Kick-off: two-seat driving simulator

We build and maintain the simulators that we run for driver training and road shows. We need a closed, windowless two-seat driving simulator on a hydraulic hexapod, six machines a year, each bolted to a concrete hall floor. Build cost should stay under €100,000, without the site's oil and control cabinets.

Ride
- Two riders, 200 kg together.
- From riding height, one motion at a time: surge and sway ±130 mm, heave ±120 mm, roll and pitch ±11°, yaw ±16°. Heave speed 0.3 m/s.
- Steering feedback of 8 N m.

Site
- The enclosure is 3.0 m wide, 4.0 m long and 3.8 m high inside. The moving cabin and any open door stay within it.
- Riders step in from either side. The sill is at most 1.2 m above the floor when parked.
- Oil comes from below at 100 bar and 50 L/min, backed by a 10 L accumulator, to two G1 ports. Only 24 V DC goes aboard.
- Indoors, 10 to 35 °C.
- Empty machine at most 900 kg, for our lifting gear.

Safety
- After a stop or a power failure the cabin comes down level within 20 s, and the riders can get out. A burst hose must not drop it.
- The ride can't start unless the cabin is shut and held shut.
- One attendant opens and shuts it by hand, with no more than 120 N.
- Plastic body parts meet UL 94 V-0.

Service
- Our own technicians look after it with hand tools. They must reach the frame and wiring behind the seats without cutting or unbonding anything.
- No greasing between yearly overhauls.

Processes and suppliers are open. Please bring the layout, the load cases and a check against every line above.

# The design

**How far six legs must reach**

I estimate the cabin at 500 kg, so 700 kg with riders. Upper and lower joints both stand in three pairs, 715 mm from the middle, with 140 mm between the joints of a pair. A 500 mm circle would tilt further for the same stroke, but legs of the same length would stand steeper and lift the sill to about 1,220 mm.

The parked leg is 820 mm between joint centres and rises at 44°. This puts the top of the sill's cushion at 1,058 mm. Riding height is 200 mm above that. From there, 11° of pitch shortens a leg to 861 mm, and 16° of yaw stretches one to 1,086 mm. A 300 mm stroke runs from 815 to 1,115 mm and covers both. A 250 mm stroke from the same low stop would end at 1,065 mm and lose the yaw.

**Bore against oil**

Parked, a leg carries on average 700 × 9.81 / (6 × 0.69) = 1.7 kN. For tilt and acceleration I allow three times that, 5 kN. A moving leg can use about two thirds of the supply pressure, since the valve needs the rest. A 40 mm bore then gives 8.4 kN; a 32 mm bore gives 5.4 kN, which is hardly a margin. At full pressure the 40 mm bore pushes with 12.6 kN and, with a 28 mm rod, pulls with 6.4 kN. Frame, brackets and welds must still be calculated for these.

As a column of rod alone, 1,115 mm long, the leg buckles at 49 kN, 3.9 times the push.

At 300 mm/s a leg takes 23 L/min, inside its servo valve's 25. A full heave of 240 mm needs 1.4 L in 0.8 s. The pump gives half of this and the accumulator the rest.

**A cylinder that comes apart**

Barrels are drawn S355 tube with M45 × 1.5 threads in both ends. Cap, head and gland screw in, so our technicians can change seals without a welding set. Wall stress at 100 bar is 10 × 40 / (2 × 5) = 40 MPa. A bronze gland guides the chromed rod. Tapers on the piston enter close bores over the last 25 mm and slow the leg before its stop. Each leg has a position sensor with two tracks and 350 mm of stroke.

**Joints that swing far and run dry**

Rising to full stroke turns a leg by 14°, and tilt comes on top. Hydraulic rod ends swing freely about their pin but tilt only about 7° across it, and 11° of roll alone asks for up to 9°, so they lose. I use gimbals: a 42CrMo4 cross block on two screwed trunnions, with a 25 mm pin through the leg's fork. Four PTFE-lined bushes per gimbal need no greasing; the mean pressure is 6,300 / (25 × 15) = 17 MPa. All twelve gimbals share one cross, one set of pins and one bush, 48 bushes in a machine. That keeps set-ups few, which the cost aim needs at this volume.

The lower gimbals sit in milled C45 yokes. Under the cabin, two share a block on a welded bracket. The upper fork turns on the rod between needle thrust bearings, so hardly any twist reaches the piston.

**Coming down without power**

A brake on each rod would hold the cabin up, with the riders in it. Instead, an isolating valve sits under each servo valve. Without current it cuts the servo valve off, feeds the rod side and drains the cap side through a 1.2 mm orifice. Drawing in six legs takes 6 × 300 mm × 641 mm² = 1.15 L, which the accumulator holds. With about 64 bar in the cap the orifice passes some 90 cm³/s, so 377 cm³ takes about 4 s. A burst valve in each cap shuts at 35 L/min and lets that leg sink slowly.

**One door for two riders**

The enclosure leaves 650 mm beside the parked cabin. The step-in tread is 757 mm long, and a side door of that length could not swing square. Two doors would also need two latches and two locks. So the whole front lifts by 60° and opens both sides; its top reaches about 3.37 m.

I estimate the door at 83 kg. Two gas springs, 1,630 N each when pressed in, act 160 mm from the hinge axis and give 522 N m, a little less than I estimate for the shut door's weight moment. At 35 °C they push 5% harder, so it may not stay down until their gas is set to the weighed door. A 70 × 70 × 3 torque tube takes their moment to two hinges on a steel hoop. Two braces tie the hoop to the side rails. One spring has a locking tube, in case the gas is lost.

A hook drops over a 10 mm pin, a coded switch reads the hook, and a solenoid bolt blocks it before the legs may rise. The bolt springs back without current, and an inside handle lifts the hook; the riders' way out is to be tried.

**Skins for six machines a year**

Glass fibre needs a mould and many hours of laying for every panel. Pressed steel needs dies, and at 1.5 mm weighs 11.8 kg/m². V-0 ABS, thermoformed over milled plugs, weighs 7.1 kg/m² at 6 mm and takes little labour, so the cost aim decides for it. There are eight panels, parted on the middle plane, where the surface leans about 2° for draft. White panels average 6 mm from 12 mm sheet, yellow ones 5 mm from 10 mm sheet.

ABS grows about 0.07 mm per metre and kelvin more than steel. The long ribs along the middle seam are therefore ABS too, and the door's shell floats by 3 mm on its steel arch. Each rear shell unbolts and comes off sideways, which opens up frame and wiring.

The frame is welded S355 hollow section: two rails and seven cross members of 80 × 40 × 4, with an 18 mm plywood floor.

**Steering, wires and hoses**

A belt drive would add play to the wheel, so a direct-drive motor rated 8 N m turns it. The 24 V loads aboard come to about 390 W, or 16 A. Two 50 mm ducts rise from the floor in slack loops, one mainly for power and one for signals. Looped hoses run from three valve blocks on the base to the legs.

**Putting it together**

Anchor the base, then fit yokes, valves and manifold. Build and pressure-test the cylinders, and pin them to the yokes. Prop the cabin frame with its tub at parked height, slide the joint blocks over the upper crosses and fit their pins. Lay and bleed the hoses. Fit floor, controls and seats while the cabin is open. Hang the door propped at 63°, where the gas springs have no load. Bolt on the rear shells from inside, through the door's open right side, and bond its right skin last.

**Check against the brief**

- Riders, 200 kg: met at rest, on average 1.7 kN a leg against 12.6 kN. Moving, 5 kN is allowed for against 8.4 kN; the worst leg remains to be calculated.
- Motions: met; legs stay between 861 and 1,086 mm.
- Heave speed: met by leg speed, 354 mm/s at the slowest place, the top; long runs of fast heave are limited by the pump.
- Steering: met, 8 N m.
- Enclosure: met. Yaw reaches 1.14 m from the middle, surge 1.69 m and the door's nose, as it swings, 1.85 m; the open door stands 3.37 m high.
- Entry from either side: met on the right. On the left the latch's striker reaches about 320 mm into the doorway and leaves some 430 mm ahead of it; to be tried with riders. If they can't pass, the latch must move.
- Sill: met, 1,058 mm.
- Oil ports: met, two G1.
- Concrete floor: twelve bonded M16 anchors; their hold in the hall's slab needs a sum.
- Only 24 V aboard: met. Ordinary power over Ethernet would bring some 48 V to the cabin camera, so I use one that takes 24 V, through the two spare pairs of its Ethernet lead. All else is supplied with 24 V.
- Mass: estimated at 720 kg, perhaps 770; to be weighed.
- Descent in 20 s and burst hose: to be tested.
- Door interlock: met in layout; the stop circuit is to be tested.
- Door force: estimated at up to 100 N; to be tested.
- UL 94 V-0: specified for the ABS skins and ribs; the sheet's certificate must cover 3 mm, their thinnest corners. The plywood has no such rating.
- Temperature: met at the door, where growth of 25 × 0.07 × 0.8 = 1.4 mm stays within the float of 3 mm, if setting the seams leaves that much. The rear shells' holes give only 1 mm and must be wider; the tub's elastic bonds to plywood are to be tested.
- Service access: met in layout by the bolted rear shells; the reach to their ridge bolts is to be tested.
- Greasing: none planned; bush life to be tested.
- Cost: not costed; the parts list must be priced against €100,000. Formed skins, common gimbals and stock tube serve it.

Weak spots that stay open: deep corners of the skins may thin to about 3 mm; if the first panels do, they need thicker sheet. Hot oil weakens the end cushions, whose tapers must be worked out for it. With the rear shells off, the open door may pull its hinges forward by about 4 mm and needs a prop, which isn't in the model yet. Replacing either door skin means cutting a bond; our technicians have yet to agree to that.

design.py (build123d, millimetres) builds the pieces and their assembly, and ends with product, the parts list, where each made piece names the folder of its shop programs. Part 1 of 5:

FILE: design.py
"""Closed two-seat driving simulator on a hydraulic hexapod. The nose points to -x."""
import math
from collections import namedtuple
from functools import cache

from build123d import *
from build123d.topology import SkipClean


X, Y, Z = Vector(1, 0, 0), Vector(0, 1, 0), Vector(0, 0, 1)
UP, DOWN = (Align.CENTER, Align.CENTER, Align.MIN), (Align.CENTER, Align.CENTER, Align.MAX)
SIDES = (-1, 1)

# ---- Threads and drilled holes
COARSE = {3: 0.5, 4: 0.7, 5: 0.8, 6: 1, 8: 1.25, 10: 1.5, 12: 1.75, 16: 2}
Thread = namedtuple("Thread", "d pitch core")
M3, M4, M5, M6, M8, M10, M12 = (Thread(d, COARSE[d], core) for d, core in ((3, 2.5), (4, 3.3), (5, 4.2), (6, 5), (8, 6.8), (10, 8.5), (12, 10.2)))
G38, G12, G1 = Thread(16.66, 1.337, 15.25), Thread(20.96, 1.814, 19), Thread(33.25, 2.309, 30.75)  # ISO 228 oil ports
PORT_STUD = {G38: 12, G12: 14, G1: 18}  # stud ends of ISO 1179-2
PORT_TAP = {size: math.ceil(length + 2.5 * size.pitch) for size, length in PORT_STUD.items()}  # past the stud by more than the tap's lead of two pitches
ROD_THREAD, BARREL_THREAD, SWIVEL_THREAD, LATCH_THREAD = (Thread(d, 1.5, d - 1.5) for d in (20, 45, 48, 60))
RELIEF_W, RELIEF_UNDER, RELIEF_OVER = 4, 2.5, 0.5  # thread reliefs: width, and how much smaller or larger than the thread
LEAD_IN, KEY_PLAY = 0.5, 0.1
NUT_HOLE, NUT_HEAD, NUT_BEHIND = 11, (16, 1.5), 13.9  # blind rivet nuts M8, as set
WASHER, SMALL_WASHER = (8.4, 24, 2), (6.4, 18, 1.6)  # ISO 7093
PLAIN_WASHER, THICK_WASHER = (6.4, 12, 1.6), (8.4, 23, 4)  # ISO 7089 and DIN 6340
Drilling = namedtuple("Drilling", "at along d depth thread thread_depth kind", defaults=(None, 0, "pointed"))


def tapped(at, along, thread, thread_depth, depth=None):
    return Drilling(at, along, thread.core, depth or round(thread_depth + 3 * thread.pitch), thread, thread_depth)


def counterbore(at, along, d, depth):
    return Drilling(at, along, d, depth, kind="flat")


def reamed(at, along, d, depth):
    return Drilling(at, along, d, depth, kind="reamed")


# ---- Hexapod
FOOT_ANGLES = (0, 120, 240)
JOINT_R, JOINT_HALF, LOWER_Z = 715, 70, 115  # a pair of gimbals: distance from the middle, half its spacing, height
LEG, STROKE, IDLE = 820, 300, 5  # between gimbal centres when boarding, IDLE above the lower stops
UPPER_Z = LOWER_Z + math.sqrt(LEG**2 - (JOINT_R - math.sqrt(3) * JOINT_HALF) ** 2)

# ---- Gimbals, inner sizes
PIN_D, PIN_PLAY, END_PLAY, PIN_CHAMFER = 25, 0.04, 0.1, 0.8
BUSH_OD, BUSH_L, BUSH_WALL, BUSH_FLANGE = 28, 15, 1.5, 35
CHEEK_IN, CHEEK_T, CHEEK_W, CHEEK_BEVEL, CHEEK_ROOT = 46, 15, 46, 12, 8.5
CHEEK_OUT = CHEEK_IN + CHEEK_T
BOLT_HOLE, BLOCK_SINK, DOWEL_D, DOWEL_L = 13.5, (20, 13), 10, 30
DOWEL_SEAT, DOWEL_DEPTH, DOWEL_FLOAT = DOWEL_D + 0.03, 20, 1  # the first dowel of a pair locates; the second only clocks, and floats this far each way in a slot
# A foot yoke carries one lower gimbal, on a level axis square to its leg.
AXIS_H, TRUNNION_ANGLE, YOKE_THROAT = 95, 30, 45
YOKE_FOOT, YOKE_FOOT_T = (84, 96), 20  # the length of its long sides, and its width across them
YOKE_BOLTS, YOKE_DOWELS = [(s * 28, t * 35) for s in SIDES for t in SIDES], [(0, s * 35) for s in SIDES]
# A joint block carries two upper gimbals, in a vee. From the middle between them x runs across, y up and z outward.
JAW_SLOPE, JAW_THROAT, BLOCK_TOP, BLOCK_BACK = 35, 38, 82, -50
BLOCK_SEAT = [(14, 10), (66, 54), (66, 80), (-66, 80), (-66, 54), (-14, 10)]
BLOCK_BOLTS, BLOCK_DOWELS = [(0, 26), *((k * 48, 66) for k in (-1, 0, 1))], [(s * 24, 44) for s in SIDES]
CROSS_L, CROSS_W, CROSS_H = 2 * (CHEEK_IN - BUSH_WALL - END_PLAY), 34, 40
CROSS_BEVEL, EAR_BEVEL, EAR_RUN_OUT = 2, 1, 8  # lead the cross in between the cheeks, and between the ears of a fork
SPIGOT_D, SPIGOT_L, TRUNNION_L, TRUNNION_SINK, TRUNNION_SINK_D, TRUNNION_HOLE = 20, 12, 17, 9, 14.5, 9
FORK_GAP, FORK_OUT, FORK_W, THROAT, FORK_SHOULDER, NECK = CROSS_W + 2 * (BUSH_WALL + END_PLAY), 60, 42, 42, 52, 54
PIN_HEAD_D, PIN_HEAD_T, FORK_PIN_L = 32, 4, 65
PIN_NOTCH, KEEPER_Z = 9, 17.5  # the head of a keeper screw lies in a notch in the pin's head
CLIP_GROOVE_D, CLIP_GROOVE_W, CLIP_AT = 23.9, 1.3, FORK_OUT + 0.2  # DIN 471, 25 x 1.2

# ---- Cylinder: z runs along the leg from the lower gimbal, y points to its upper side
BORE, BARREL_D, COLLAR_D, GLAND_D, ROD_D = 40, 50, 60, 55, 28
BARREL_Z, BARREL_L, SOCKET, SOCKET_CONE = 130, 435, 20, (42, 4)  # the cone leads the seals into the bore
# Cap, head and gland end in the same plug: a thread, then a pilot whose O-ring 37 x 2 seals in the bore at any depth.
PLUG_D, PLUG_THREAD, PLUG_L, RING_CORD, RING_GROOVE = 39.95, 18, 33, 2, (37, 27, 29.65)  # a groove: diameter, from, to
LOCK_RING_T, LOCK_GAP = 10, 1  # the head is turned until its port faces the pipe, half a turn either way, and the ring locks it there
CAP_FLOOR, HEAD_FLOOR, HEAD_STAND = BARREL_Z + PLUG_L, BARREL_Z + BARREL_L - PLUG_L, LOCK_RING_T + LOCK_GAP
HEAD_Z, HEAD_L, HEAD_SOCKET = BARREL_Z + BARREL_L + HEAD_STAND, 64, PLUG_L + 1
# Cushions: over the last 25 mm each way a taper on the piston enters a close bore and throttles the oil that leaves. Play: at its tip, at its root.
CUSHION_L, CAP_BORE, HEAD_BORE, SPEAR_PLAY, SLEEVE_PLAY = 25, 20, 31, (0.45, 0.12), (0.25, 0.08)
CAP_DISH, HEAD_MOUTH = (30, 1), 1  # let the oil under the piston while it lies on a stop
BURST_Z, BURST_L, CAP_WAY = CAP_FLOOR - CUSHION_L - 3, 16, 11
PORT_FACE, CAP_PORT_Z, ELBOW_Z, HEAD_PORT, PORT_FLAT, OIL_WAY = 27, 68, 98, 17, 26, 8
GLAND_Z, GLAND_L, GLAND_BORE, GLAND_CLEAR, GLAND_MOUTH = HEAD_Z + HEAD_L, 51.5, 28.06, 28.3, 33.5
ROD_SEAL_GROOVE, WIPER_GROOVE, WIPER_H = (38, 26, 34), (36, 1, 5), 7  # in the gland, and in the retainer that shuts the seal in
RETAINER_L, RETAINER_T = 18, 8
RETAINER_Z = GLAND_Z + ROD_SEAL_GROOVE[2] + RETAINER_L
PISTON_D, PISTON_L, PISTON_BEVEL, STUD_L = 39.6, 45, 1, 25
BAND_GROOVES, PISTON_SEAL_GROOVE = [(36, 3, 11), (36, 34, 42)], (30, 18.5, 26.5)
STOP_D, PISTON_STOP = 36, HEAD_FLOOR - CAP_FLOOR - STROKE  # the piston's shank ends the stroke, and keeps piston and gland apart
PISTON_Z, PISTON_SEAT = CAP_FLOOR + IDLE, PISTON_STOP + CUSHION_L
ROD_Z, ROD_L, ROD_BEVEL, ROD_SPIGOT = PISTON_Z + PISTON_SEAT, 470, (26.8, 2.5), 7.5
ROD_NECK, ROD_FLATS = 15, (24, 12)  # two spanner flats, across and long, lie on a neck that never enters the wiper
ROD_NECK_Z = ROD_L - ROD_SPIGOT - ROD_NECK
# The sensor's arm rides on a ball bearing 6805, so that it follows the rod's stroke and takes none of its turning.
ARM_BEARING, ARM_T, ARM_D, ARM_W, ARM_HOLE = (25, 37, 7), 9, 46, 20, 34
ROD_SPIGOT_D, ARM_SEAT = ARM_BEARING[0] + 0.01, (ARM_BEARING[1] + 0.05, ARM_BEARING[2])  # the inner ring is pressed on; the thin outer one is set in retaining compound
SWIVEL_Z = ROD_Z + ROD_L
ARM_TOP = SWIVEL_Z - ROD_SPIGOT + ARM_BEARING[2]
PUSH_BEARING, PULL_BEARING = (20, 35, 4), (25, 42, 4)
SWIVEL_L, SWIVEL_FLANGE_T, SWIVEL_HEAD_T, SWIVEL_ROOM, SWIVEL_KEY = 26, 4, 8.5, 0.5, (12, 10)  # the key's socket: across flats, and depth
FORK_FLOOR, FORK_L, FORK_SOCKET, FORK_STEP = LEG - SWIVEL_Z - SWIVEL_L - SWIVEL_HEAD_T - PUSH_BEARING[2], 80, 18, NECK + 3
SHIM = (48, 60, 0.5)  # DIN 988, picked at assembly so that the tight nut leaves both cages without play
NUT_Z, NUT_FLANGE_T = LEG - FORK_L - SHIM[2], 6
NUT_L = SWIVEL_Z + SWIVEL_L - PULL_BEARING[2] - NUT_Z
PIPE_D, PIPE_WALL, PIPE_Y, UNION_W, UNION_H, PIPE_STOP = 10, 1.5, 45, 24, 32, 16
PIPE_L = HEAD_Z + HEAD_PORT - ELBOW_Z - 2 * PIPE_STOP
ELBOW_TURN, ELBOW_PORT, ELBOW_THREAD, PIPE_SADDLE_Z = 30, 22, 14, BARREL_Z + 4  # the elbows of a foot's two legs are turned apart, so that their hoses never meet
SENSOR_W, SENSOR_OFFSET, SENSOR_TURN, SENSOR_Z, SENSOR_L, SENSOR_PLUG = 36, 68, 25, 110, 585, 30
SENSOR_STROKE, COUPLING = STROKE + 50, (13, 12)
CLAMP_ZS, CLAMP_T, CLAMP_RIM, CLAMP_SLIT, CLAMP_LUG = (277, 500), 8, 6, 2, (20, 16)
CLAMP_PLAY, JAW_HALF = 0.25, SENSOR_W / 2 + CLAMP_RIM
CLAMP_SCREW_YS = (-35.5, -SENSOR_OFFSET - JAW_HALF - CLAMP_LUG[1] / 2)
HOSE_D, HOSE_END_L = 16, 50
BANJO_TAIL = Pos(0, 0, PIPE_Y - PORT_FACE) * Rot(0, 90, 0)

# ---- Base
PLATE_T = LOWER_Z - AXIS_H
TUBE, SMALL_TUBE = (80, 40, 4, 6), (40, 40, 3, 4.5)  # hollow sections: two sides, wall, corner
PAD_OUTLINE = [(85, -80), (85, 80), (40, 145), (-230, 145), (-230, -145), (40, -145)]
ANCHORS = [(58, 0), *((-100, k * 118) for k in (-1, 0, 1))]
BEAM_R, BEAM_L = 340, 900
# A valve block has the four hoses of two legs on its face and their two valves upright on its back; each valve is fed through the nearer end.
VALVE_R, VALVE_Y, VALVE_BLOCK, STATION_Y, STATION_Z = 547, -45, (70, 130, 115), 30, 75
DECK_ARM, DECK_RIM, DECK_HUB, DECK_HOLE = 100, 5, 125, 56
VALVE_BOLTS = [(-21.5, -15.5), (19, -16.25), (19, 16.25), (-21.5, 15.5)]  # ISO 4401 size 03, from the middle of the face
VALVE_PORTS = {"A": (-8.8, 0), "B": (8.7, 0), "T": (0, 10.4), "P": (0, -10.4)}
VALVE_WAY, ABORT_H, SERVO_H, SERVO_SINK = 7, 40, 50, 8
LEG_PORT_ZS, LEG_PORT_DEPTH = {"A": -15, "B": 15}, 38  # leave 3.9 mm of steel beside the feed that passes between them
FEED_DEPTHS = (22, 50)  # from the back, for the outer and the inner of a valve's ports P and T
VALVE_BLOCK_BOLTS, OIL_BOLT_GRIP = [(-12, 0), (22, 0)], 68
MANIFOLD, GALLERY_X, MANIFOLD_LEVELS, MANIFOLD_BOLTS = (140, 70, 130), {"T": -25, "P": 25}, (42, 70, 98), [(-57, -26), (57, 26)]
MAIN_Z, MAIN_REACH, MAIN_DROP, MAIN_PIPE_D = 50, 59, 47, 28  # supply and return enter by the end faces, through elbows on pipes that rise from the floor
BOX_Y, BOX_SIZE, BOX_SCREWS, BOX_PITCH = 240, (50, 180, 22), (-82, 82), 24  # junction boxes

# ---- Upper brackets: tapered boxes that hang from the frame through the belly, each with a joint block on its thick outer wall; places as in the joint block
PEDESTAL_FOOT, PEDESTAL_HALF, PEDESTAL_TAPER, PEDESTAL_TOP = (80, 5), 200, 45, 155  # the foot: half its width, and its height
PEDESTAL_W, PEDESTAL_T, PEDESTAL_BEND, CAP_RIM, LUG_T = 65, 5, 6, 6, 10
PEDESTAL_BACK = BLOCK_BACK - PLATE_T - PEDESTAL_W - PEDESTAL_T
PEDESTAL_MIDDLE = (BLOCK_BACK + PEDESTAL_BACK) / 2
PEDESTAL_KNEE = PEDESTAL_FOOT[1] + (PEDESTAL_HALF - PEDESTAL_FOOT[0]) * math.tan(math.radians(PEDESTAL_TAPER))
PEDESTAL_GAP = 4  # to the belly, all round

# ---- Cabin frame
FRAME_Z = UPPER_Z + PEDESTAL_TOP + LUG_T
FRAME_TOP = FRAME_Z + TUBE[0]
RAIL_Y, FRAME_X = 620, (-970, 1000)
CROSS_MEMBER_L = 2 * RAIL_Y - TUBE[1]
TWIN_XS = [s * 30 - JOINT_R - PEDESTAL_MIDDLE for s in SIDES]  # two cross members share the front bracket
FOOT_XS, SEAT_XS, BULKHEAD_X = (-950, TWIN_XS[0], -300), (134, 357), 720
MEMBER_XS = (*FOOT_XS, *SEAT_XS, BULKHEAD_X, TWIN_XS[1])
# The sill: a board bonded inside the tub's rim from the nose to the hoop. In each doorway it is a tread, on three bearers behind a riser.
BEARER, BEARER_L, BEARER_XS, RISER_Y, RISER_L, RISER_T = (100, 40, 4, 6), 180, (-355, -50, 255), 606, 760, 5
TREAD_Z, TREAD_X, TREAD_SCREW_YS = FRAME_TOP + BEARER[0], (-377, 380), (650, 735)
CUSHION_W, CUSHION_H = 20, 14  # the latched door squeezes it by 2
SILL_EDGE = [(-1390, 50), (-1365, -260), (-1300, -520), (-1190, -690), (-700, -730)]  # its inner edge round the nose
WING_GAP, WING_SLOT, WING_SLOTS_AT = 3, (200, 11), (-1200, -250)  # wing floors close the tub round the floor's front; the cabin's air leaves by their slots
SEAT_Y, SEAT_BOLT_Y, SEAT_FOOT_T = 310, 265, 6
FLOOR_BOLT_YS = [s * SEAT_Y + t * SEAT_BOLT_Y for s in SIDES for t in SIDES]
FLOOR_T, FLOOR_HALF, WOOD_HOLE, WOOD_PILOT = 18, 595, 10, 3
FLOOR_Z = FRAME_TOP + FLOOR_T
RIB_T, RIB_W, RIB_SCREW_YS, BOND = 12, 50, (-400, 0, 400), 0.1
RIB_XS = [x + TUBE[1] / 2 for x in (FOOT_XS[0], SEAT_XS[0], BULKHEAD_X)]
HORN_Y, HORN_TOP, KEEL_LAP = 770, 1400, 370  # the rear rib's horns and the tail keel reach across the belt line, and tie the rear shells to the tub
ROUTER_R = 6  # inside corners in plywood
PORTAL_XS, PORTAL_H, PORTAL_L = (-720, -400), 425, 2 * RAIL_Y + SMALL_TUBE[0]
PORTAL_TOP = FRAME_TOP + PORTAL_H + SMALL_TUBE[0]
VESA, DISPLAY_POST_L, DISPLAY_UP = 200, 520, 380

HALF_WIDTH = 850
WIDEST_X, WIDEST_Z, SIDE_RISE_R, SIDE_PLAN_R = 370, 1280, 4500, 16000
WALL, TUB_WALL = 6, 5  # the means of 12 and 10 mm sheet drawn to twice its area; drawn even
TUB_LAYER = (WALL - TUB_WALL, WALL)  # all panels are flush on the inside
CREASE_BLEND, CREASE_RUN_OUT, CROWN_STEPS, CREASE_STEPS = 42, 1, 16, 7  # crown and crease are laid in narrow strakes
# Stations round the side view: x and z on the middle plane, then x and z of the crease that frames the side.
OUTLINE = [
    (600, 704, 600, 905), (250, 704, 250, 910), (-100, 712, -100, 918), (-400, 724, -390, 928),
    (-570, 648, -562, 882), (-740, 548, -735, 765), (-950, 512, -912, 698), (-1175, 560, -1087, 722),
    (-1335, 685, -1205, 832), (-1435, 865, -1238, 963), (-1465, 1080, -1228, 1085), (-1445, 1250, -1200, 1207),
    (-1365, 1410, -1128, 1348), (-1275, 1525, -1063, 1459), (-1185, 1635, -1015, 1590), (-1105, 1830, -948, 1731),
    (-1005, 2015, -872, 1862), (-865, 2135, -755, 1962), (-600, 2232, -532, 2032), (-250, 2325, -230, 2098),
    (150, 2382, 130, 2163), (550, 2372, 490, 2188), (900, 2278, 768, 2095), (1165, 2065, 996, 1903),
    (1345, 1800, 1140, 1690), (1485, 1540, 1214, 1500), (1562, 1260, 1238, 1300), (1528, 985, 1210, 1102),
    (1400, 810, 1130, 967), (1200, 720, 1006, 912), (920, 704, 838, 904),
]
BELT_Z, BELT_KNEE_X, BELT_RISE, BELT_R, BELT_W = 1050, 790, 30, 650, 12  # the black joint between tub and upper body
HOOP_X, LEAN_ANGLE = 405, 4  # both seams lean forward; LEAN is their frame, with the faint seam at x = 0
LEAN = Pos(HOOP_X, 0, BELT_Z) * Rot(0, -LEAN_ANGLE, 0)
SEAM_X, SEAM_KNEE, SEAM_SWEEP, SEAM_W, TUB_SEAM_W, MIDDLE_GAP = -248, 1105, 40, 8, 2, 0.1
# A strip of the skins' own ABS laps each bonded seam from inside. Steel stands clear of the skins by more than a bent arch scatters
STRAP_W, STRAP_T, STRAP_NOTCH, ARCH_GAP = 60, 3, 7, 4
STRAP_LAYER = (WALL + BOND, WALL + BOND + STRAP_T)
UNDER_STRAP = STRAP_LAYER[1] + BOND
TUB_SEAM_X = RIB_XS[1] + RIB_T / 2  # the tub is parted under the door's seam
FAINT_SEAM, FAINT_ZS = (5, 1.5), (-160, 1160)  # a groove of this width and depth down the flat side of shell and tub; it runs out at both creases
CHIN_OPENING, CHIN_OPENING_X, PAD_CLEARANCE = (340, 620, 90), -680, 5  # for the two front legs
DUCTS, DUCT_D, DUCT_HOLE, SPIGOT_TUBE, SPIGOT_DROP, SPIGOT_SCREW = [(855, -100), (955, -100)], 50, 60, 46, 265, 34  # the ducts' clips lie outside the tub
CROSS_STRAP_YS = (535, 700)  # the strap of the tub's seam stops either side of the bracket
# Either rear shell comes off sideways for service. Its three inner flanges are screwed to the hoop, to the horn of the rear rib and through the ridge
SHELL_HOLE, SHELL_BOW_FOOT, SHELL_BOW_END, SHELL_BOW_ZS, SHELL_BOW_Y = 8, 20, 380, (70, 290, 490, 690, 880), 450
CLEAT_ZS, CLEAT_BOLTS = (1100, 1390), [(-800, z) for z in (1150, 1340)]
RIDGE_FOOT, RIDGE_STATIONS, RIDGE_BOLT_COUNT, RIDGE_BOLT_DEPTH = 20, (21, 25), 8, 32

# ---- Door; places in the leaning frame
HOOP_FOOT, ARCH_X, ARCH_FOOT, ARCH_TOP, ARCH_CORNER, ARCH_STRAIGHT = -90, -300, 30, 1100, 200, 60
ARCH_FRONT, ARCH_BACK = (ARCH_X + s * SMALL_TUBE[0] / 2 for s in SIDES)
# A brace from each side rail to a corner of the hoop holds the hoop against the door's weight. Its angle is from upright
BRACE_TUBE, BRACE_ANGLE = (25, 25, 2.5, 4), 24
# The torque tube, welded behind the arch, carries the springs' moment to the hinges. Arms and lugs grip their tubes on three sides, with a rim this wide.
TORQUE_TUBE, TORQUE_L, GRIP_RIM, GRIP_PLAY = (70, 70, 3, 6), 1370, 15, 0.4
TORQUE_AT = (ARCH_BACK + TORQUE_TUBE[0] / 2, ARCH_TOP)
PIVOT, HINGE_Y, HINGE_ELBOW_X, HINGE_W, DOOR_SWING = (62, 1250), 300, -72, 40, 60
ARM_Y = HINGE_Y - LUG_T - 1.2
BUFFER, BUFFER_STUD, BUFFER_PAD, BUFFER_Y = (40, 34, 25), (38, 2, 23), (52, 46), ARM_Y - 18  # buffer: foot, tip and height; stud: its disc and length
BUFFER_AT = (SMALL_TUBE[0] / 2 + BUFFER[2] - PIVOT[0], ARCH_TOP - PIVOT[1])  # its foot from the pivot, when the open door holds it against the hoop
# The springs reach their free length at 63 degrees: they are fitted and changed there without load, with the buffers out.
STRUT_FOOT, STRUT_HEAD, STRUT_Y, STRUT_FREE, STRUT_STROKE, STRUT_LOCK_L = (-75, 588), (-90, 1012), 664, 704, 300, 287
STRUT_ROD_D, STRUT_TUBE_D, STRUT_LOCK_D, STRUT_LOCK_BORE = 12, 28, 33, 30
STRUT_OUT = round(STRUT_FREE - math.dist(STRUT_FOOT, STRUT_HEAD))
CLEVIS_T, CLEVIS_GAP, CLEVIS_R, STRUT_PIN_D, STRUT_PIN_L, STUB_Y = 6, 12.5, 14, 8, 25, STRUT_Y - 20  # each eye lies between two lugs
# The door's bow is bonded into its skins and screwed to the arch; its wide holes let the shell be set to the seams, and move with the heat.
DOOR_BOW_FOOT, DOOR_BOW_ZS, DOOR_BOW_YS, DOOR_BOW_FLOAT = 45, (90, 380, 640, 880), (150, 450), 3
PULL_Z, PULL_STRAP, PULL_LOOP = 480, (420, 30, 2), (150, 20)  # pull straps hang from both legs of the arch
LATCH_X, LATCH_Z, LATCH_D, LATCH_BODY, LATCH_HOLE, LATCH_REACH = -52, 1240, 85, 60, 68, 70
LATCH_L, LATCH_FLATS, LATCH_NUT_T, LATCH_PLATE_W, LATCH_PLATE_DEPTH = 58, 56, 8, 100, 38  # two nuts hold the latch by its flats in a steel plate on the arch
HOOK_L, HOOK_W, HOOK_T, HANDLE_L, HANDLE_ANGLE, HOOK_LIFT = 180, 30, 6, 120, -80, 30
STRIKER_PIN_D, STRIKER_PIN_L, HOOK_SLOT, HOOK_BILL, HOOK_RAMP = 10, 25, 12, (15, 45), 28  # the ramp: from and to behind the pin, and its angle
STRIKER_OUTLINE = [(-72, -54), (-10, -54), (58, -20), (130, -20), (130, 20), (-16, 20), (-16, -18), (-72, -18)]  # from the pin; the tongue carries and guards the switch
STRIKER_ARM_X, STRIKER_ARM_L, HOOK_NOSE = 58, 230, HOOK_W / 2 + 8
# The guard lock stands on the striker's arm and shoots its bolt over the hook's nose. Its bolt: length, width and thickness.
GUARD_LOCK, GUARD_BOLT, GUARD_THROW, GUARD_PLAY, GUARD_SCREW_XS = (130, 40, 34), (70, 24, 10), 32, 1, (88, 116)
GUARD_BOLT_Z = HOOK_NOSE + GUARD_PLAY - SMALL_TUBE[0] / 2
GUARD_SLEEVE = (6.4, 10, SMALL_TUBE[0] - SMALL_TUBE[2])  # keeps each screw from crushing the tube
SWITCH, SWITCH_X, SWITCH_PITCH, SWITCH_GAP = (36, 26, 13), -45, 22, 4  # switch and tag are alike in size
BOW_T, BOW_FOOT, BOW_SLOT = 25, 1030, (34, 1294)  # the bow fills the room between hoop and roof; the hinges pass through slots of this width and top

# ---- Cockpit
PANEL_T, PANEL_R = 4, 6
DASH_W, DASH_FOOT, FASCIA, DASH_TOP, FASCIA_LEAN, DASH_HOLE = 1200, 90, 180, 20, 15, 7
DASH_BACK, DASH_LUG, DASH_SCREW_XS, DASH_LUG_YS = 50, (135, 60), (-35, 10), (-420, -200, 200, 420)  # foot and lugs start DASH_BACK ahead of the beam
DASH_SCREWS = [(x, y) for y in DASH_LUG_YS for x in DASH_SCREW_XS]
SERVO_W, SERVO_L, SERVO_PILOT, SERVO_BOLTS, SHAFT_D, SHAFT_L = 110, 140, 60, 90, 19, 44
HUB_Z, HUB_L, HUB_D, HUB_FLANGE, HUB_BORE_L, HUB_SCREW_Z, WHEEL_PCD = 10, 110, 50, (80, 10), 34, 18, 70
HUB_SLIT, HUB_CLAMP, HUB_SEAT_W = (2, 44), (10, 16, 12), 12  # the slit's width and depth; where a clamp screw's head bears
SPEAKER_CUT, SPEAKER_PITCH, SPEAKER_Y, CAMERA_PITCH = 93, 81.5, 490, 84
FAN_W, FAN_H, FAN_PITCH = 120, 25, 105
VENTS, VENT_D, VENT_HOLE, VENT_DROP = [(600, s * 130) for s in SIDES], 100, 106, 232  # fresh air comes in through the belly, and leaves by the chin
BULKHEAD_W, BULKHEAD_H, BULKHEAD_FOOT, BULKHEAD_ROW, CABLE_HOLE = 1190, 400, 50, 290, (80, 70)
# Input board, fuse box and amplifier stand under a hood ahead of the pedals; all their cables are gripped in an entry frame in its wall.
BOARD, BOARD_HOLES, BOARD_PLATE, BOARD_X, BOARD_EARS, STANDOFF_L = (110, 80, 1.6), (100, 70), (160, 90, 8), -905, 70, 10
HOOD, HOOD_X, HOOD_T, HOOD_FLANGE, HOOD_HOLE = (176, 920, 130), -880, 2, 30, 8  # outside sizes; its bends have a radius of one thickness
HOOD_SLOT, HOOD_SLOTS, HOOD_SLOT_PITCH = (70, 5), 10, 16  # in its front wall, by the amplifier and the fuse box
HOOD_SCREWS = [(x, s * (HOOD[1] + HOOD_FLANGE) / 2) for s in SIDES for x in (-55, 55)]
INSERT_D, INSERT_L, INSERT_PILOT = 12, 13, 9
ENTRY, ENTRY_X, ENTRY_EARS, ENTRY_PITCH = (20, 210, 28), HOOD_X + HOOD[0] / 2, 115, 14
ENTRY_CABLES = {"servo": 7, "display": 7, "lamp": 4, "supply": 12, "fan 1": 3, "link": 5, "fan 2": 3, "throttle": 4, "brake": 4,  # diameters, from left to right
                "sound": 5, "rear 1": 4, "rear 2": 4, "front 1": 4, "front 2": 4}
ENTRY_YS = {name: (k - (len(ENTRY_CABLES) - 1) / 2) * ENTRY_PITCH for k, name in enumerate(ENTRY_CABLES)}
AMPLIFIER_AT, FUSE_BOX_AT, UNIT_EARS = (-880, 330), (-880, -340), 95
PEDAL_X, PEDAL_YS, PEDAL_SCREW_XS, PEDAL_REST, PEDAL_TRAVEL = -560, (-240, -380), (25, -165), 50, 18
SADDLE_XS, SADDLE, SADDLE_EARS = (-460, -100, 240, 520), (52, 27), 36
EARTH_X, DECK_EARTH, TERMINAL_T, TERMINAL_END = 900, (82, -50), 2, (20.75, 0, 3.4)
DUCT_CABLES = [{"supply": (0, 0, 12), "earth": (13, 0, 6), "lock": (-13, 0, 5), "smoke": (0, -13, 4)},  # x, y and diameter of each cable in its duct's grip
               {"link": (-9, -9, 5), "door": (-9, 0, 5), "sound": (-9, 9, 5), "halt": (0, 0, 5), "stop": (0, 11, 6), "bus": (9, -9, 6), "camera": (9, 0, 5), "video": (9, 9, 7)}]


def side_y(x, z, depth=0.0):
    """Half the cabin's width on its side panel, depth under the skin."""
    ring = SIDE_PLAN_R - SIDE_RISE_R + math.sqrt((SIDE_RISE_R - depth) ** 2 - (z - WIDEST_Z) ** 2)
    return math.sqrt(ring**2 - (x - WIDEST_X) ** 2) - SIDE_PLAN_R + HALF_WIDTH


def point(place, x=0.0, y=0.0, z=0.0):
    return (place * Pos(x, y, z)).position


def way(place, direction):
    return point(place, *direction) - place.position


def square(pitch, x=0.0, y=0.0):
    return [(x + s * pitch / 2, y + t * pitch / 2) for s in SIDES for t in SIDES]


# ---- Hole tables
def pad_holes(bolts, dowels):
    return [tapped((x, y, PLATE_T), -Z, M12, PLATE_T + 4) for x, y in bolts] + [reamed((x, y, PLATE_T), -Z, DOWEL_D, PLATE_T + 4) for x, y in dowels]


def over_rivet_nuts(spots, thick, play=(WOOD_HOLE - M8.d) / 2):
    """Bolt holes in a board, with room underneath for the nuts' heads."""
    return [counterbore((x, y, 0), Z, d + 2 * play, depth) for x, y in spots for d, depth in (NUT_HEAD, (M8.d, thick + 0.3))]


def oil_port(at, along, way_d=0, reach=0):
    return [tapped(at, along, G38, PORT_TAP[G38], PORT_TAP[G38] + 3)] + [Drilling(at, along, way_d, reach)] * bool(reach)


def valve_station(s):
    """One half of a valve block: the valve's face, and the mouth of each of its four ports. Their z points out of the block."""
    long, wide, _ = VALVE_BLOCK
    mouths = {name: Plane((long / 2, s * STATION_Y, STATION_Z + z), x_dir=Y * s, z_dir=X).location for name, z in LEG_PORT_ZS.items()}
    for name in GALLERY_X:
        mouths[name] = Plane((FEED_DEPTHS[s * VALVE_PORTS[name][1] < 0] - long / 2, s * wide / 2, STATION_Z), x_dir=Z, z_dir=Y * s).location
    return Plane((-long / 2, s * STATION_Y, STATION_Z), x_dir=Z, z_dir=-X).location, mouths


def station_holes(s):
    """A and B run through to the block's face; P and T meet cross drillings from its end."""
    face, mouths = valve_station(s)
    holes = [tapped(tuple(point(face, x, y)), X, M5, 10) for x, y in VALVE_BOLTS]
    for name, spot in VALVE_PORTS.items():
        start, mouth = point(face, *spot), mouths[name].position
        if name in LEG_PORT_ZS:
            holes += [counterbore(tuple(start), X, VALVE_WAY, VALVE_BLOCK[0] - LEG_PORT_DEPTH + 4), Drilling(tuple(mouth), -X, G38.core, LEG_PORT_DEPTH, G38, PORT_TAP[G38], "flat")]
        else:
            holes += [Drilling(tuple(start), X, VALVE_WAY, round(mouth.X - start.X) + 4), *oil_port(tuple(mouth), Y * -s, VALVE_WAY, round(abs(mouth.Y - start.Y)))]
    return holes


def manifold_holes():
    long, wide, high = MANIFOLD
    holes = []
    for x, end in zip(GALLERY_X.values(), SIDES):
        port = (end * long / 2, 0, MAIN_Z)
        holes += [tapped((x, 0, high), -Z, G12, PORT_TAP[G12], high - MANIFOLD_LEVELS[0] + 8),
                  Drilling(port, X * -end, G1.core, PORT_TAP[G1] + 5, G1, PORT_TAP[G1], "flat"), Drilling(port, X * -end, G12.core, long / 2 - abs(x))]
        holes += [h for z in MANIFOLD_LEVELS for s in SIDES for h in oil_port((x, s * wide / 2, z), Y * -s, 10, wide / 2)]
    for x, y in MANIFOLD_BOLTS:
        holes += [counterbore((x, y, high), -Z, 15, high - OIL_BOLT_GRIP), Drilling((x, y, 0), Z, 9, OIL_BOLT_GRIP + 1)]
    return holes


YOKES_ON_PAD = [Pos(0, s * JOINT_HALF, PLATE_T) * Rot(0, 0, s * TRUNNION_ANGLE) for s in SIDES]
PAD_HOLES = pad_holes(*([tuple(point(yoke, *spot))[:2] for yoke in YOKES_ON_PAD for spot in spots] for spots in (YOKE_BOLTS, YOKE_DOWELS)))
TOP_PAD_HOLES = pad_holes(BLOCK_BOLTS, BLOCK_DOWELS)
YOKE_HOLES = [Drilling((x, y, 0), Z, BOLT_HOLE, YOKE_FOOT_T + 1) for x, y in YOKE_BOLTS] + [reamed((*YOKE_DOWELS[0], 0), Z, DOWEL_SEAT, YOKE_FOOT_T + 2)]
BLOCK_HOLES = ([h for x, y in BLOCK_BOLTS for h in (Drilling((x, y, BLOCK_BACK), Z, BOLT_HOLE, CHEEK_W / 2 - BLOCK_BACK - BLOCK_SINK[1] + 1), counterbore((x, y, CHEEK_W / 2), -Z, *BLOCK_SINK))]
               + [reamed((*BLOCK_DOWELS[0], BLOCK_BACK), Z, DOWEL_SEAT, DOWEL_DEPTH)])
CROSS_HOLES = [tapped((s * (CROSS_L / 2 - SPIGOT_L), 0, 0), X * -s, M8, 15, 21) for s in SIDES]
FORK_HOLES = [tapped((0, FORK_OUT / 2, KEEPER_Z), -Y, M5, 13)]
CAP_HOLES = [tapped((0, PORT_FACE, CAP_PORT_Z), -Y, G38, PORT_TAP[G38], PORT_FACE + 8)]
BURST_SEAT = tapped((0, 0, BURST_Z), -Z, G38, BURST_L + 3, BURST_L + 9)
HEAD_HOLES = [tapped((0, PORT_FACE, HEAD_PORT), -Y, G38, PORT_TAP[G38])]
LOCK_RING_HOLES = [Drilling((s * COLLAR_D / 2, 0, LOCK_RING_T / 2), X * -s, 5, 3.5) for s in SIDES]
GLAND_HOLES = [Drilling((s * GLAND_D / 2, 0, 16), X * -s, 6, 5) for s in SIDES]  # for a hook spanner
RETAINER_HOLES = [Drilling((s * GLAND_D / 2, 0, 3), X * -s, 3.5, 4) for s in SIDES]
PISTON_HOLES = [Drilling((s * STOP_D / 2, 0, (PISTON_L + PISTON_STOP) / 2), X * -s, 6, 6) for s in SIDES]
SWIVEL_PILOT = Drilling((0, 0, SWIVEL_L + SWIVEL_HEAD_T), -Z, SWIVEL_KEY[0], SWIVEL_KEY[1] + 4)  # leaves room for the broach's chips
NUT_HOLES = [Drilling((s * COLLAR_D / 2, 0, -NUT_FLANGE_T / 2), X * -s, 3.5, 4) for s in SIDES]
ARM_HOLES = [Drilling((0, -SENSOR_OFFSET, 0), -Z, 5.5, ARM_T + 1)]
ROD_HOLES = [tapped((0, 0, z), along, ROD_THREAD, STUD_L + 3) for z, along in ((0, Z), (ROD_L, -Z))]
CLAMP_SCREWS = [(CLAMP_LUG[0] / 2, y, CLAMP_T / 2) for y in CLAMP_SCREW_YS]
CLAMP_HOLES = [h for at in CLAMP_SCREWS for h in (tapped(at, -X, M4, CLAMP_LUG[0] + 2), Drilling(at, -X, 4.5, CLAMP_LUG[0] / 2 - 0.5))]
VALVE_BLOCK_HOLES = [*station_holes(1), *station_holes(-1), *(h for x, y in VALVE_BLOCK_BOLTS for h in (
    counterbore((x, y, VALVE_BLOCK[2]), -Z, 15, VALVE_BLOCK[2] - OIL_BOLT_GRIP), Drilling((x, y, 0), Z, 9, OIL_BOLT_GRIP + 1)))]
MANIFOLD_HOLES = manifold_holes()
OIL_BOLTS = [*(tuple(point(Rot(0, 0, a + 60), VALVE_R + x, VALVE_Y + y))[:2] for a in FOOT_ANGLES for x, y in VALVE_BLOCK_BOLTS), *MANIFOLD_BOLTS]
DECK_HOLES = [tapped((x, y, PLATE_T), -Z, M8, PLATE_T + 3) for x, y in (*OIL_BOLTS, DECK_EARTH)]
BEAM_HOLES = [tapped((0, TUBE[1] / 2, BEAM_L / 2 - BOX_Y - y), -Y, M4, 7) for y in BOX_SCREWS]
MEMBER_HOLES = ([Drilling((TUBE[0] / 2, 0, CROSS_MEMBER_L / 2 + y), -X, NUT_HOLE, 8) for y in FLOOR_BOLT_YS]
                + [Drilling((0, TUBE[1] / 2, CROSS_MEMBER_L / 2 + y), -Y, NUT_HOLE, 8) for y in RIB_SCREW_YS])
RAIL_HOLES = [Drilling((TUBE[0] / 2, 0, EARTH_X - FRAME_X[0]), -X, NUT_HOLE, 8)]
RIB_HOLES = over_rivet_nuts([(y, FRAME_Z + TUBE[0] / 2) for y in RIB_SCREW_YS], RIB_T)
DASH_LUG_HOLES = [tapped((x, 0, LUG_T), -Z, M6, LUG_T + 3) for x in DASH_SCREW_XS]
POST_HOLES = [Drilling((SMALL_TUBE[0] / 2, 0, 40), -X, 5, 5)]  # vent for welding
BRACE_HOLES = [Drilling((BRACE_TUBE[0] / 2, 0, 40), -X, 5, 5)]  # vent for welding
# VESA 200 x 200; the screws' heads pass the far wall and bear on the near one.
DISPLAY_POST_HOLES = [Drilling((wall * SMALL_TUBE[0] / 2, 0, DISPLAY_UP + s * VESA / 2), X * -wall, d, 10) for wall, d in ((1, 7), (-1, 12)) for s in SIDES]
HINGE_LUG_HOLES = [tapped((0, 0, LUG_T), -Z, M10, LUG_T + 4)]
HINGE_ARM_HOLES = [reamed((0, 0, LUG_T), -Z, 14, LUG_T + 4)]
LUG_HOLES = [reamed((0, 0, CLEVIS_T), -Z, STRUT_PIN_D, CLEVIS_T + 3)]
BUFFER_PAD_HOLES = [tapped((0, 0, LUG_T), -Z, M8, LUG_T + 3)]
STRIKER_ARM_HOLES = [Drilling((s * SMALL_TUBE[0] / 2, 0, x), X * -s, d, 6) for s, d in zip(SIDES, (6.6, GUARD_SLEEVE[1] + 0.2)) for x in GUARD_SCREW_XS]
TAG_AT, SWITCH_AT = (HOOK_L + SWITCH_X, (SWITCH[1] - HOOK_W) / 2), (SWITCH_X, -(SWITCH[1] + HOOK_W) / 2 - SWITCH_GAP)
HOOK_HOLES = [tapped((TAG_AT[0] + s * SWITCH_PITCH / 2, TAG_AT[1], HOOK_T), -Z, M4, HOOK_T + 2) for s in SIDES]
STRIKER_HOLES = [tapped((0, 0, LUG_T), -Z, M8, LUG_T + 3), *(tapped((SWITCH_AT[0] + s * SWITCH_PITCH / 2, SWITCH_AT[1], LUG_T), -Z, M4, LUG_T + 2) for s in SIDES)]
BEARER_HOLES = [tapped((BEARER[0] / 2, 0, y - RISER_Y - RISER_T), -X, M6, 7) for y in TREAD_SCREW_YS]
TREAD_HOLES = [counterbore((x, -y, 0), Z, 8, FLOOR_T + 0.3) for x in BEARER_XS for y in TREAD_SCREW_YS]
WHEEL_BOLTS = [(WHEEL_PCD / 2 * math.cos(a), WHEEL_PCD / 2 * math.sin(a)) for a in map(math.radians, range(0, 360, 60))]
HUB_HOLES = [tapped((x, y, HUB_L), -Z, M5, HUB_FLANGE[1] + 2) for x, y in WHEEL_BOLTS]
HUB_SCREWS = [(HUB_CLAMP[0], s * HUB_CLAMP[1], HUB_CLAMP[2]) for s in SIDES]
HUB_CLAMP_HOLES = [tapped((HUB_D / 2, 0, HUB_SCREW_Z), -X, M8, 19), *(h for at in HUB_SCREWS for h in (Drilling(at, -X, 6.6, at[0]), tapped(at, -X, M6, 31)))]

# The fascia's face: x runs down it, y across the cabin, z toward the riders. The bulkhead's back: x runs down it, z toward the tail.
FASCIA_AT = Pos(DASH_FOOT, 0, PANEL_R + PANEL_T) * Rot(0, 90 - FASCIA_LEAN, 0) * Pos(-FASCIA / 2, 0, PANEL_R + PANEL_T)
BULKHEAD_AT = Pos(BULKHEAD_FOOT / 2 + PANEL_R + PANEL_T, 0, PANEL_R + PANEL_T) * Rot(0, 90, 0)
FASCIA_CUTS = [(0, -SEAT_Y, SERVO_PILOT + 0.5), *((x, y, 6.6) for x, y in square(SERVO_BOLTS, 0, -SEAT_Y)), *((0, s * SPEAKER_Y, SPEAKER_CUT) for s in SIDES), (0, 0, 20)]
FASCIA_SCREWS = [*(p for s in SIDES for p in square(SPEAKER_PITCH, 0, s * SPEAKER_Y)), *((0, s * CAMERA_PITCH / 2) for s in SIDES)]
FASCIA_HOLES = [tapped(tuple(point(FASCIA_AT, x, y)), way(FASCIA_AT, -Z), M4, PANEL_T + 2) for x, y in FASCIA_SCREWS]
BULKHEAD_CUTS = [*((-BULKHEAD_ROW, s * SPEAKER_Y, SPEAKER_CUT) for s in SIDES), (-CABLE_HOLE[1], 0, CABLE_HOLE[0])]
REAR_SPEAKER_SCREWS = [p for s in SIDES for p in square(SPEAKER_PITCH, -BULKHEAD_ROW, s * SPEAKER_Y)]
BOARD_SCREWS = [(s * BOARD_HOLES[0] / 2, t * BOARD_HOLES[1] / 2) for s in SIDES for t in SIDES]
BOARD_PLATE_HOLES = [tapped((x, y, BOARD_PLATE[2]), -Z, M3, BOARD_PLATE[2] + 2) for x, y in BOARD_SCREWS] + [Drilling((s * BOARD_EARS, 0, BOARD_PLATE[2]), -Z, 4.5, BOARD_PLATE[2] + 1) for s in SIDES]
BULKHEAD_HOLES = [tapped(tuple(point(BULKHEAD_AT, x, y)), -X, M4, PANEL_T + 2) for x, y in REAR_SPEAKER_SCREWS]
FLOOR_SCREWS = [(x, y) for x in FOOT_XS for y in (FLOOR_BOLT_YS[0], FLOOR_BOLT_YS[-1])]
SEAT_BOLTS = [(x, y) for y in FLOOR_BOLT_YS for x in SEAT_XS]
BULKHEAD_BOLTS = [(BULKHEAD_X, y) for y in FLOOR_BOLT_YS]
FLOOR_BOLTS = FLOOR_SCREWS + SEAT_BOLTS + BULKHEAD_BOLTS
WOOD_SCREWS = [*((PEDAL_X + x, y) for y in PEDAL_YS for x in PEDAL_SCREW_XS), *((x, y + s * SPIGOT_SCREW) for x, y in DUCTS for s in SIDES),
               *((x, y + s * UNIT_EARS) for x, y in (AMPLIFIER_AT, FUSE_BOX_AT) for s in SIDES), *((x, s * SADDLE_EARS) for x in SADDLE_XS for s in SIDES),
               *((ENTRY_X, s * ENTRY_EARS) for s in SIDES)]
BOARD_PLATE_SCREWS, INSERTS = [(BOARD_X, s * BOARD_EARS) for s in SIDES], [(HOOD_X + x, y) for x, y in HOOD_SCREWS]
FAN_SCREWS = [p for x, y in VENTS for p in square(FAN_PITCH, x, y)]
FLOOR_HOLES = [*over_rivet_nuts(FLOOR_BOLTS, FLOOR_T), *(counterbore((x, y, 0), Z, WOOD_PILOT, FLOOR_T + 0.3) for x, y in WOOD_SCREWS + BOARD_PLATE_SCREWS + FAN_SCREWS),
               *(counterbore((x, y, 0), Z, INSERT_PILOT, FLOOR_T + 0.3) for x, y in INSERTS)]
EAR_T = 4  # of all that is screwed to the floor


# ---- Sketches and features that many pieces share
def half_section(*points):
    """Half the section of a round piece, from (diameter, z) pairs."""
    with BuildSketch(Plane.XZ) as section:
        with BuildLine():
            Polyline(*[(d / 2, z) for d, z in points], close=True)
        make_face()
    return section.sketch


def groove(d, spec):
    """The four corners of a groove in a face of diameter d, with z rising."""
    root, start, end = spec
    return [(d, start), (root, start), (root, end), (d, end)]


def stud(thread, tip, shoulder):
    """An outside thread from its chamfered tip to its relief at the shoulder."""
    s = math.copysign(1, shoulder - tip)
    neck, end = thread.d - RELIEF_UNDER, shoulder - s * RELIEF_W
    return [(thread.d - 2, tip), (thread.d, tip + s), (thread.d, end), (neck, end), (neck, shoulder)]


def socket(thread, mouth, floor):
    """An inside thread from its mouth to its relief at the floor."""
    end = floor - math.copysign(RELIEF_W, floor - mouth)
    return [(thread.d, mouth), (thread.d, end), (thread.d + RELIEF_OVER, end), (thread.d + RELIEF_OVER, floor)]

def plug(s, shoulder=0.0, stand=0.0):
    """A plug that points along s, from its shoulder to its tip; stand is the length of thread outside the socket."""
    pilot = [(PLUG_D, PLUG_THREAD), *groove(PLUG_D, RING_GROOVE), (PLUG_D, PLUG_L - LEAD_IN), (PLUG_D - 2 * LEAD_IN, PLUG_L)]
    return [(d, shoulder + s * (stand + z)) for d, z in (*stud(BARREL_THREAD, PLUG_THREAD, -stand)[::-1], *pilot)]


def plug_socket(s, mouth):
    """What takes a plug that points along s, from its mouth to the bore."""
    floor, (cone_d, cone_l) = mouth + s * SOCKET, SOCKET_CONE
    return [*socket(BARREL_THREAD, mouth, floor), (cone_d, floor), (BORE, floor + s * cone_l)]


def drill(holes):
    for hole in holes:
        with Locations(Plane(hole.at, z_dir=hole.along)):
            Cylinder(hole.d / 2, hole.depth, align=UP, mode=Mode.SUBTRACT)
            if hole.thread:
                Cylinder(hole.thread.d / 2, hole.thread_depth, align=UP, mode=Mode.SUBTRACT)


def rounded_polygon(points, radius):
    with BuildSketch() as outline:
        with BuildLine():
            Polyline(*points, close=True)
        make_face()
        fillet(outline.vertices(), radius)
    return outline.sketch


def hollow_section(size):
    w, h, wall, corner = size
    with BuildSketch() as section:
        RectangleRounded(w, h, corner)
        RectangleRounded(w - 2 * wall, h - 2 * wall, corner - wall, mode=Mode.SUBTRACT)
    return section.sketch


def sawn_tube(size, length, holes=(), mitre=0.0):
    """A length of hollow section along z; its far end may be mitred."""
    with BuildPart() as tube:
        extrude(hollow_section(size), length + size[0])
        split(bisect_by=Plane(Pos(0, 0, length) * Rot(0, -mitre, 0)), keep=Keep.BOTTOM)
        drill(holes)
    return tube.part


# ---- Base
def make_foot_pad():
    with BuildPart() as pad:
        with BuildSketch():
            add(rounded_polygon(PAD_OUTLINE, 20))
            with Locations(*ANCHORS):
                Circle(9, mode=Mode.SUBTRACT)
        extrude(amount=PLATE_T)
        drill(PAD_HOLES)
    return pad.part


def make_valve_deck():
    back, front = (VALVE_R + s * (VALVE_BLOCK[0] / 2 + DECK_RIM) for s in SIDES)
    half, side = DECK_ARM / 2, VALVE_Y - VALVE_BLOCK[1] / 2 - DECK_RIM
    with BuildPart() as deck:
        with BuildSketch() as plan:
            Circle(DECK_HUB)
            with PolarLocations(0, 3, 60):
                Polygon((0, -half), (back, -half), (back, side), (front, side), (front, half), (0, half), align=None)
            fillet([v for v in plan.vertices() if abs(v.Y) > 1], 10)
            with GridLocations(MANIFOLD[0] + 2 * MAIN_REACH, 1, 2, 1):  # for the supply and return pipes
                Circle(DECK_HOLE / 2, mode=Mode.SUBTRACT)
        extrude(amount=PLATE_T)
        drill(DECK_HOLES)
    return deck.part


def make_base_beam():
    return sawn_tube(TUBE, BEAM_L, BEAM_HOLES)


def make_valve_block():
    with BuildPart() as block:
        Box(*VALVE_BLOCK, align=UP)
        drill(VALVE_BLOCK_HOLES)
    return block.part


def make_manifold():
    with BuildPart() as block:
        Box(*MANIFOLD, align=UP)
        drill(MANIFOLD_HOLES)
    return block.part


# ---- Gimbals
# The jaws of a yoke and of a joint block: x is the axis, z points to the cheeks' tips.
YOKE_JAW, BLOCK_JAWS = Pos(0, 0, AXIS_H), [Pos(s * JOINT_HALF, 0, 0) * Rot(0, 0, s * JAW_SLOPE) * Rot(90, 0, 0) for s in SIDES]


def cheek_faces(jaw):
    return [jaw * Pos(s * CHEEK_IN, 0, 0) * Rot(0, -90 * s, 0) for s in SIDES]


def jaw_gap(throat):
    """The room between two cheeks, about their axis."""
    with BuildSketch() as gap, Locations((0, -throat)):
        RectangleRounded(2 * CHEEK_IN, throat + CHEEK_W, CHEEK_ROOT, align=(Align.CENTER, Align.MIN))
    return gap.sketch


def finish_cheeks(jaw):
    """Bevels the tips of a pair of cheeks, and bores them for their bushes."""
    side = CHEEK_BEVEL * math.sqrt(2)
    with Locations(jaw):
        with Locations(*[(0, s * CHEEK_W / 2, CHEEK_W / 2) for s in SIDES]):
            Box(2 * CHEEK_OUT + 2, side, side, rotation=(45, 0, 0), mode=Mode.SUBTRACT)
        Cylinder(BUSH_OD / 2, 2 * CHEEK_OUT + 2, rotation=(0, 90, 0), mode=Mode.SUBTRACT)
    with Locations(*cheek_faces(jaw)):
        Cone(BUSH_OD / 2 - LEAD_IN, BUSH_OD / 2 + LEAD_IN, 2 * LEAD_IN, align=DOWN, mode=Mode.SUBTRACT)


def dowel_slot(dowels):
    """The seat of the second of two dowels; it points at the first."""
    first, second = map(Vector, dowels)
    with BuildSketch() as slot:
        SlotCenterPoint(second, second + (second - first).normalized() * DOWEL_FLOAT, DOWEL_SEAT)
    return slot.sketch


def yoke_outline():
    with BuildSketch() as outline:
        Rectangle(2 * CHEEK_OUT, AXIS_H + CHEEK_W / 2, align=(Align.CENTER, Align.MIN))
        with Locations((0, AXIS_H)):
            add(jaw_gap(YOKE_THROAT), mode=Mode.SUBTRACT)
    return outline.sketch


def yoke_foot():
    right = [(YOKE_FOOT[0] / 2, -YOKE_FOOT[1] / 2), (CHEEK_OUT, -CHEEK_W / 2), (CHEEK_OUT, CHEEK_W / 2), (YOKE_FOOT[0] / 2, YOKE_FOOT[1] / 2)]
    return right + [(-x, -y) for x, y in right]


def make_foot_yoke():
    with BuildPart() as yoke:
        with BuildSketch():
            Polygon(*yoke_foot(), align=None)
        extrude(amount=YOKE_FOOT_T)
        with BuildSketch(Plane.XZ):
            add(yoke_outline())
        extrude(amount=CHEEK_W / 2, both=True)
        finish_cheeks(YOKE_JAW)
        drill(YOKE_HOLES)
        extrude(dowel_slot(YOKE_DOWELS), YOKE_FOOT_T, dir=Z, mode=Mode.SUBTRACT)
    return yoke.part


def block_outline():
    slope, jaw = math.radians(JAW_SLOPE), BLOCK_JAWS[1]
    low, high = (point(jaw, s * CHEEK_OUT, 0, CHEEK_W / 2) for s in SIDES)
    right = [(low.X, low.Y), (high.X, high.Y), (high.X - (BLOCK_TOP - high.Y) * math.tan(slope), BLOCK_TOP)]
    with BuildSketch() as outline:
        Polygon((0, low.Y + low.X / math.tan(slope)), *right, *[(-x, y) for x, y in right[::-1]], align=None)
        fillet([v for v in outline.vertices() if abs(v.X) < 1 or v.Y > BLOCK_TOP - 1], CHEEK_ROOT)
        with Locations(*[Pos(s * JOINT_HALF, 0) * Rot(0, 0, 180 + s * JAW_SLOPE) for s in SIDES]):
            add(jaw_gap(JAW_THROAT), mode=Mode.SUBTRACT)
    return outline.sketch


def make_joint_block():
    """Its seat holds it off the bracket, so that the forks swing clear."""
    with BuildPart() as block:
        extrude(block_outline(), CHEEK_W / 2, both=True)
        extrude(rounded_polygon(BLOCK_SEAT, CHEEK_ROOT), -BLOCK_BACK, dir=-Z)
        for jaw in BLOCK_JAWS:
            finish_cheeks(jaw)
        drill(BLOCK_HOLES)
        extrude(Pos(0, 0, BLOCK_BACK) * dowel_slot(BLOCK_DOWELS), DOWEL_DEPTH, dir=Z, mode=Mode.SUBTRACT)
    return block.part


def make_cross_block():
    with BuildPart() as cross:
        Box(CROSS_L, CROSS_W, CROSS_H)
        chamfer(cross.edges().filter_by(Axis.Y), CROSS_BEVEL)
        Cylinder(BUSH_OD / 2, CROSS_W, rotation=(90, 0, 0), mode=Mode.SUBTRACT)
        drill([counterbore((s * CROSS_L / 2, 0, 0), X * -s, SPIGOT_D, SPIGOT_L) for s in SIDES])
        rims = cross.edges().filter_by(GeomType.CIRCLE)
        chamfer([e for e in rims if abs(abs(e.arc_center.X) - CROSS_L / 2 + SPIGOT_L) > 1], LEAD_IN)
        drill(CROSS_HOLES)
    return cross.part


JOURNAL_D, TRUNNION_SPIGOT_D = PIN_D - PIN_PLAY, SPIGOT_D - 0.03


def make_trunnion_pin():
    tip = LEAD_IN - SPIGOT_L
    with BuildPart() as pin:
        revolve(half_section((TRUNNION_HOLE, tip), (TRUNNION_SPIGOT_D - 2 * PIN_CHAMFER, tip), (TRUNNION_SPIGOT_D, tip + PIN_CHAMFER), (TRUNNION_SPIGOT_D, 0), (JOURNAL_D, 0),
                             (JOURNAL_D, TRUNNION_L - PIN_CHAMFER), (JOURNAL_D - 2 * PIN_CHAMFER, TRUNNION_L), (TRUNNION_SINK_D, TRUNNION_L),
                             (TRUNNION_SINK_D, TRUNNION_L - TRUNNION_SINK), (TRUNNION_HOLE, TRUNNION_L - TRUNNION_SINK)), Axis.Z)
    return pin.part


def make_fork_pin():
    with BuildPart() as pin:
        revolve(half_section((0, -PIN_HEAD_T), (PIN_HEAD_D, -PIN_HEAD_T), (PIN_HEAD_D, 0), (JOURNAL_D, 0),
                             *groove(JOURNAL_D, (CLIP_GROOVE_D, CLIP_AT, CLIP_AT + CLIP_GROOVE_W)),
                             (JOURNAL_D, FORK_PIN_L - 1), (JOURNAL_D - 2, FORK_PIN_L), (0, FORK_PIN_L)), Axis.Z)
        with Locations((0, KEEPER_Z)):
            Cylinder(PIN_NOTCH / 2, PIN_HEAD_T, align=DOWN, mode=Mode.SUBTRACT)
    return pin.part


def fork():
    """Two ears round a pin along y, on a neck that rises to the collar."""
    with BuildPart() as ears:
        with BuildSketch(Plane.XZ):
            Circle(FORK_W / 2)
            Rectangle(FORK_W, NECK, align=(Align.CENTER, Align.MIN))
            Circle(PIN_D / 2, mode=Mode.SUBTRACT)
        extrude(amount=FORK_OUT / 2, both=True)
        chamfer([e for e in ears.edges().filter_by(GeomType.CIRCLE) if e.radius < FORK_W / 2 - 1 and e.arc_center.Y > 0], LEAD_IN)
        with Locations((0, 0, THROAT)):
            Box(FORK_W, FORK_GAP, THROAT + FORK_W, align=DOWN, mode=Mode.SUBTRACT)
        with BuildSketch():
            Polygon(*[(FORK_W / 2 + t * 2 * EAR_BEVEL, s * (FORK_GAP / 2 + (1 + 2 * t) * EAR_BEVEL)) for s, t in ((-1, -1), (-1, 1), (1, 1), (1, -1))], align=None)
        revolve(axis=Axis.Y, revolution_arc=180, mode=Mode.SUBTRACT)
        with Locations(*[Plane((s * (FORK_W / 2 - EAR_BEVEL + EAR_RUN_OUT + 0.01), t * FORK_GAP / 2, 0), z_dir=Y * t) for s, t in square(2)]):
            Cone(EAR_RUN_OUT + 2 * EAR_BEVEL, EAR_RUN_OUT - 2 * EAR_BEVEL, 4 * EAR_BEVEL, mode=Mode.SUBTRACT)
        revolve(half_section((COLLAR_D, FORK_SHOULDER), (2 * COLLAR_D, FORK_SHOULDER), (2 * COLLAR_D, NECK), (COLLAR_D, NECK)), Axis.Z, mode=Mode.SUBTRACT)
        drill(FORK_HOLES)
    return ears.part


# ---- Cylinder
def port_flat(start, end):
    with Locations((0, PORT_FACE, start)):
        Box(COLLAR_D, COLLAR_D, end - start, align=(Align.CENTER, Align.MIN, Align.MIN), mode=Mode.SUBTRACT)


def make_lower_cap():
    """Oil passes from the port through the burst valve's seat and the cushion's bore."""
    dish_d, dish = CAP_DISH[0], CAP_FLOOR - CAP_DISH[1]
    with BuildPart() as cap:
        revolve(half_section((0, NECK), (COLLAR_D, NECK), (COLLAR_D, BARREL_Z - 1.5), (COLLAR_D - 3, BARREL_Z), *plug(1, BARREL_Z), (dish_d, CAP_FLOOR), (dish_d, dish),
                             (CAP_BORE + 2 * LEAD_IN, dish), (CAP_BORE, dish - LEAD_IN), (CAP_BORE, BURST_Z), (CAP_WAY, BURST_Z), (CAP_WAY, CAP_PORT_Z), (0, CAP_PORT_Z)), Axis.Z)
        port_flat(NECK, CAP_PORT_Z + PORT_FLAT / 2 + 1)
        add(fork())
        drill([*CAP_HOLES, BURST_SEAT])
    return cap.part


def make_barrel():
    with BuildPart() as barrel:
        revolve(half_section(*plug_socket(1, 0)[::-1], (BARREL_D, 0), (BARREL_D, BARREL_L), *plug_socket(-1, BARREL_L)), Axis.Z)
    return barrel.part


def make_cylinder_head():
    tip, floor = HEAD_FLOOR - HEAD_Z, HEAD_L - HEAD_SOCKET
    with BuildPart() as head:
        revolve(half_section(*plug(-1, stand=HEAD_STAND)[::-1], (COLLAR_D - 2 * LEAD_IN, 0), (COLLAR_D, LEAD_IN), (COLLAR_D, HEAD_L - 1.5), (COLLAR_D - 3, HEAD_L),
                             *plug_socket(-1, HEAD_L), (BORE, floor), (HEAD_BORE, floor), (HEAD_BORE, tip + HEAD_MOUTH), (HEAD_BORE + 2 * HEAD_MOUTH, tip)), Axis.Z)
        port_flat(HEAD_PORT - PORT_FLAT / 2, HEAD_PORT + PORT_FLAT / 2)
        drill(HEAD_HOLES)
    return head.part


def make_lock_ring():
    with BuildPart() as ring:
        revolve(half_section((BARREL_THREAD.d, 0), (COLLAR_D - 3, 0), (COLLAR_D, 1.5), (COLLAR_D, LOCK_RING_T), (BARREL_THREAD.d, LOCK_RING_T)), Axis.Z)
        drill(LOCK_RING_HOLES)
    return ring.part


SEAL_ROOM = [*groove(GLAND_BORE, ROD_SEAL_GROOVE)[:2], (ROD_SEAL_GROOVE[0], ROD_SEAL_GROOVE[2] - LEAD_IN), (ROD_SEAL_GROOVE[0] + 2 * LEAD_IN, ROD_SEAL_GROOVE[2])]


def make_gland():
    """The bore that guides the rod lies in the oil, ahead of the seal."""
    with BuildPart() as gland:
        revolve(half_section((GLAND_BORE + 2 * LEAD_IN, -PLUG_L), (GLAND_BORE, LEAD_IN - PLUG_L), *SEAL_ROOM, *socket(BARREL_THREAD, GLAND_L, ROD_SEAL_GROOVE[2])[::-1],
                             (GLAND_D, GLAND_L), (GLAND_D, 0), *plug(-1)), Axis.Z)
        drill(GLAND_HOLES)
    return gland.part
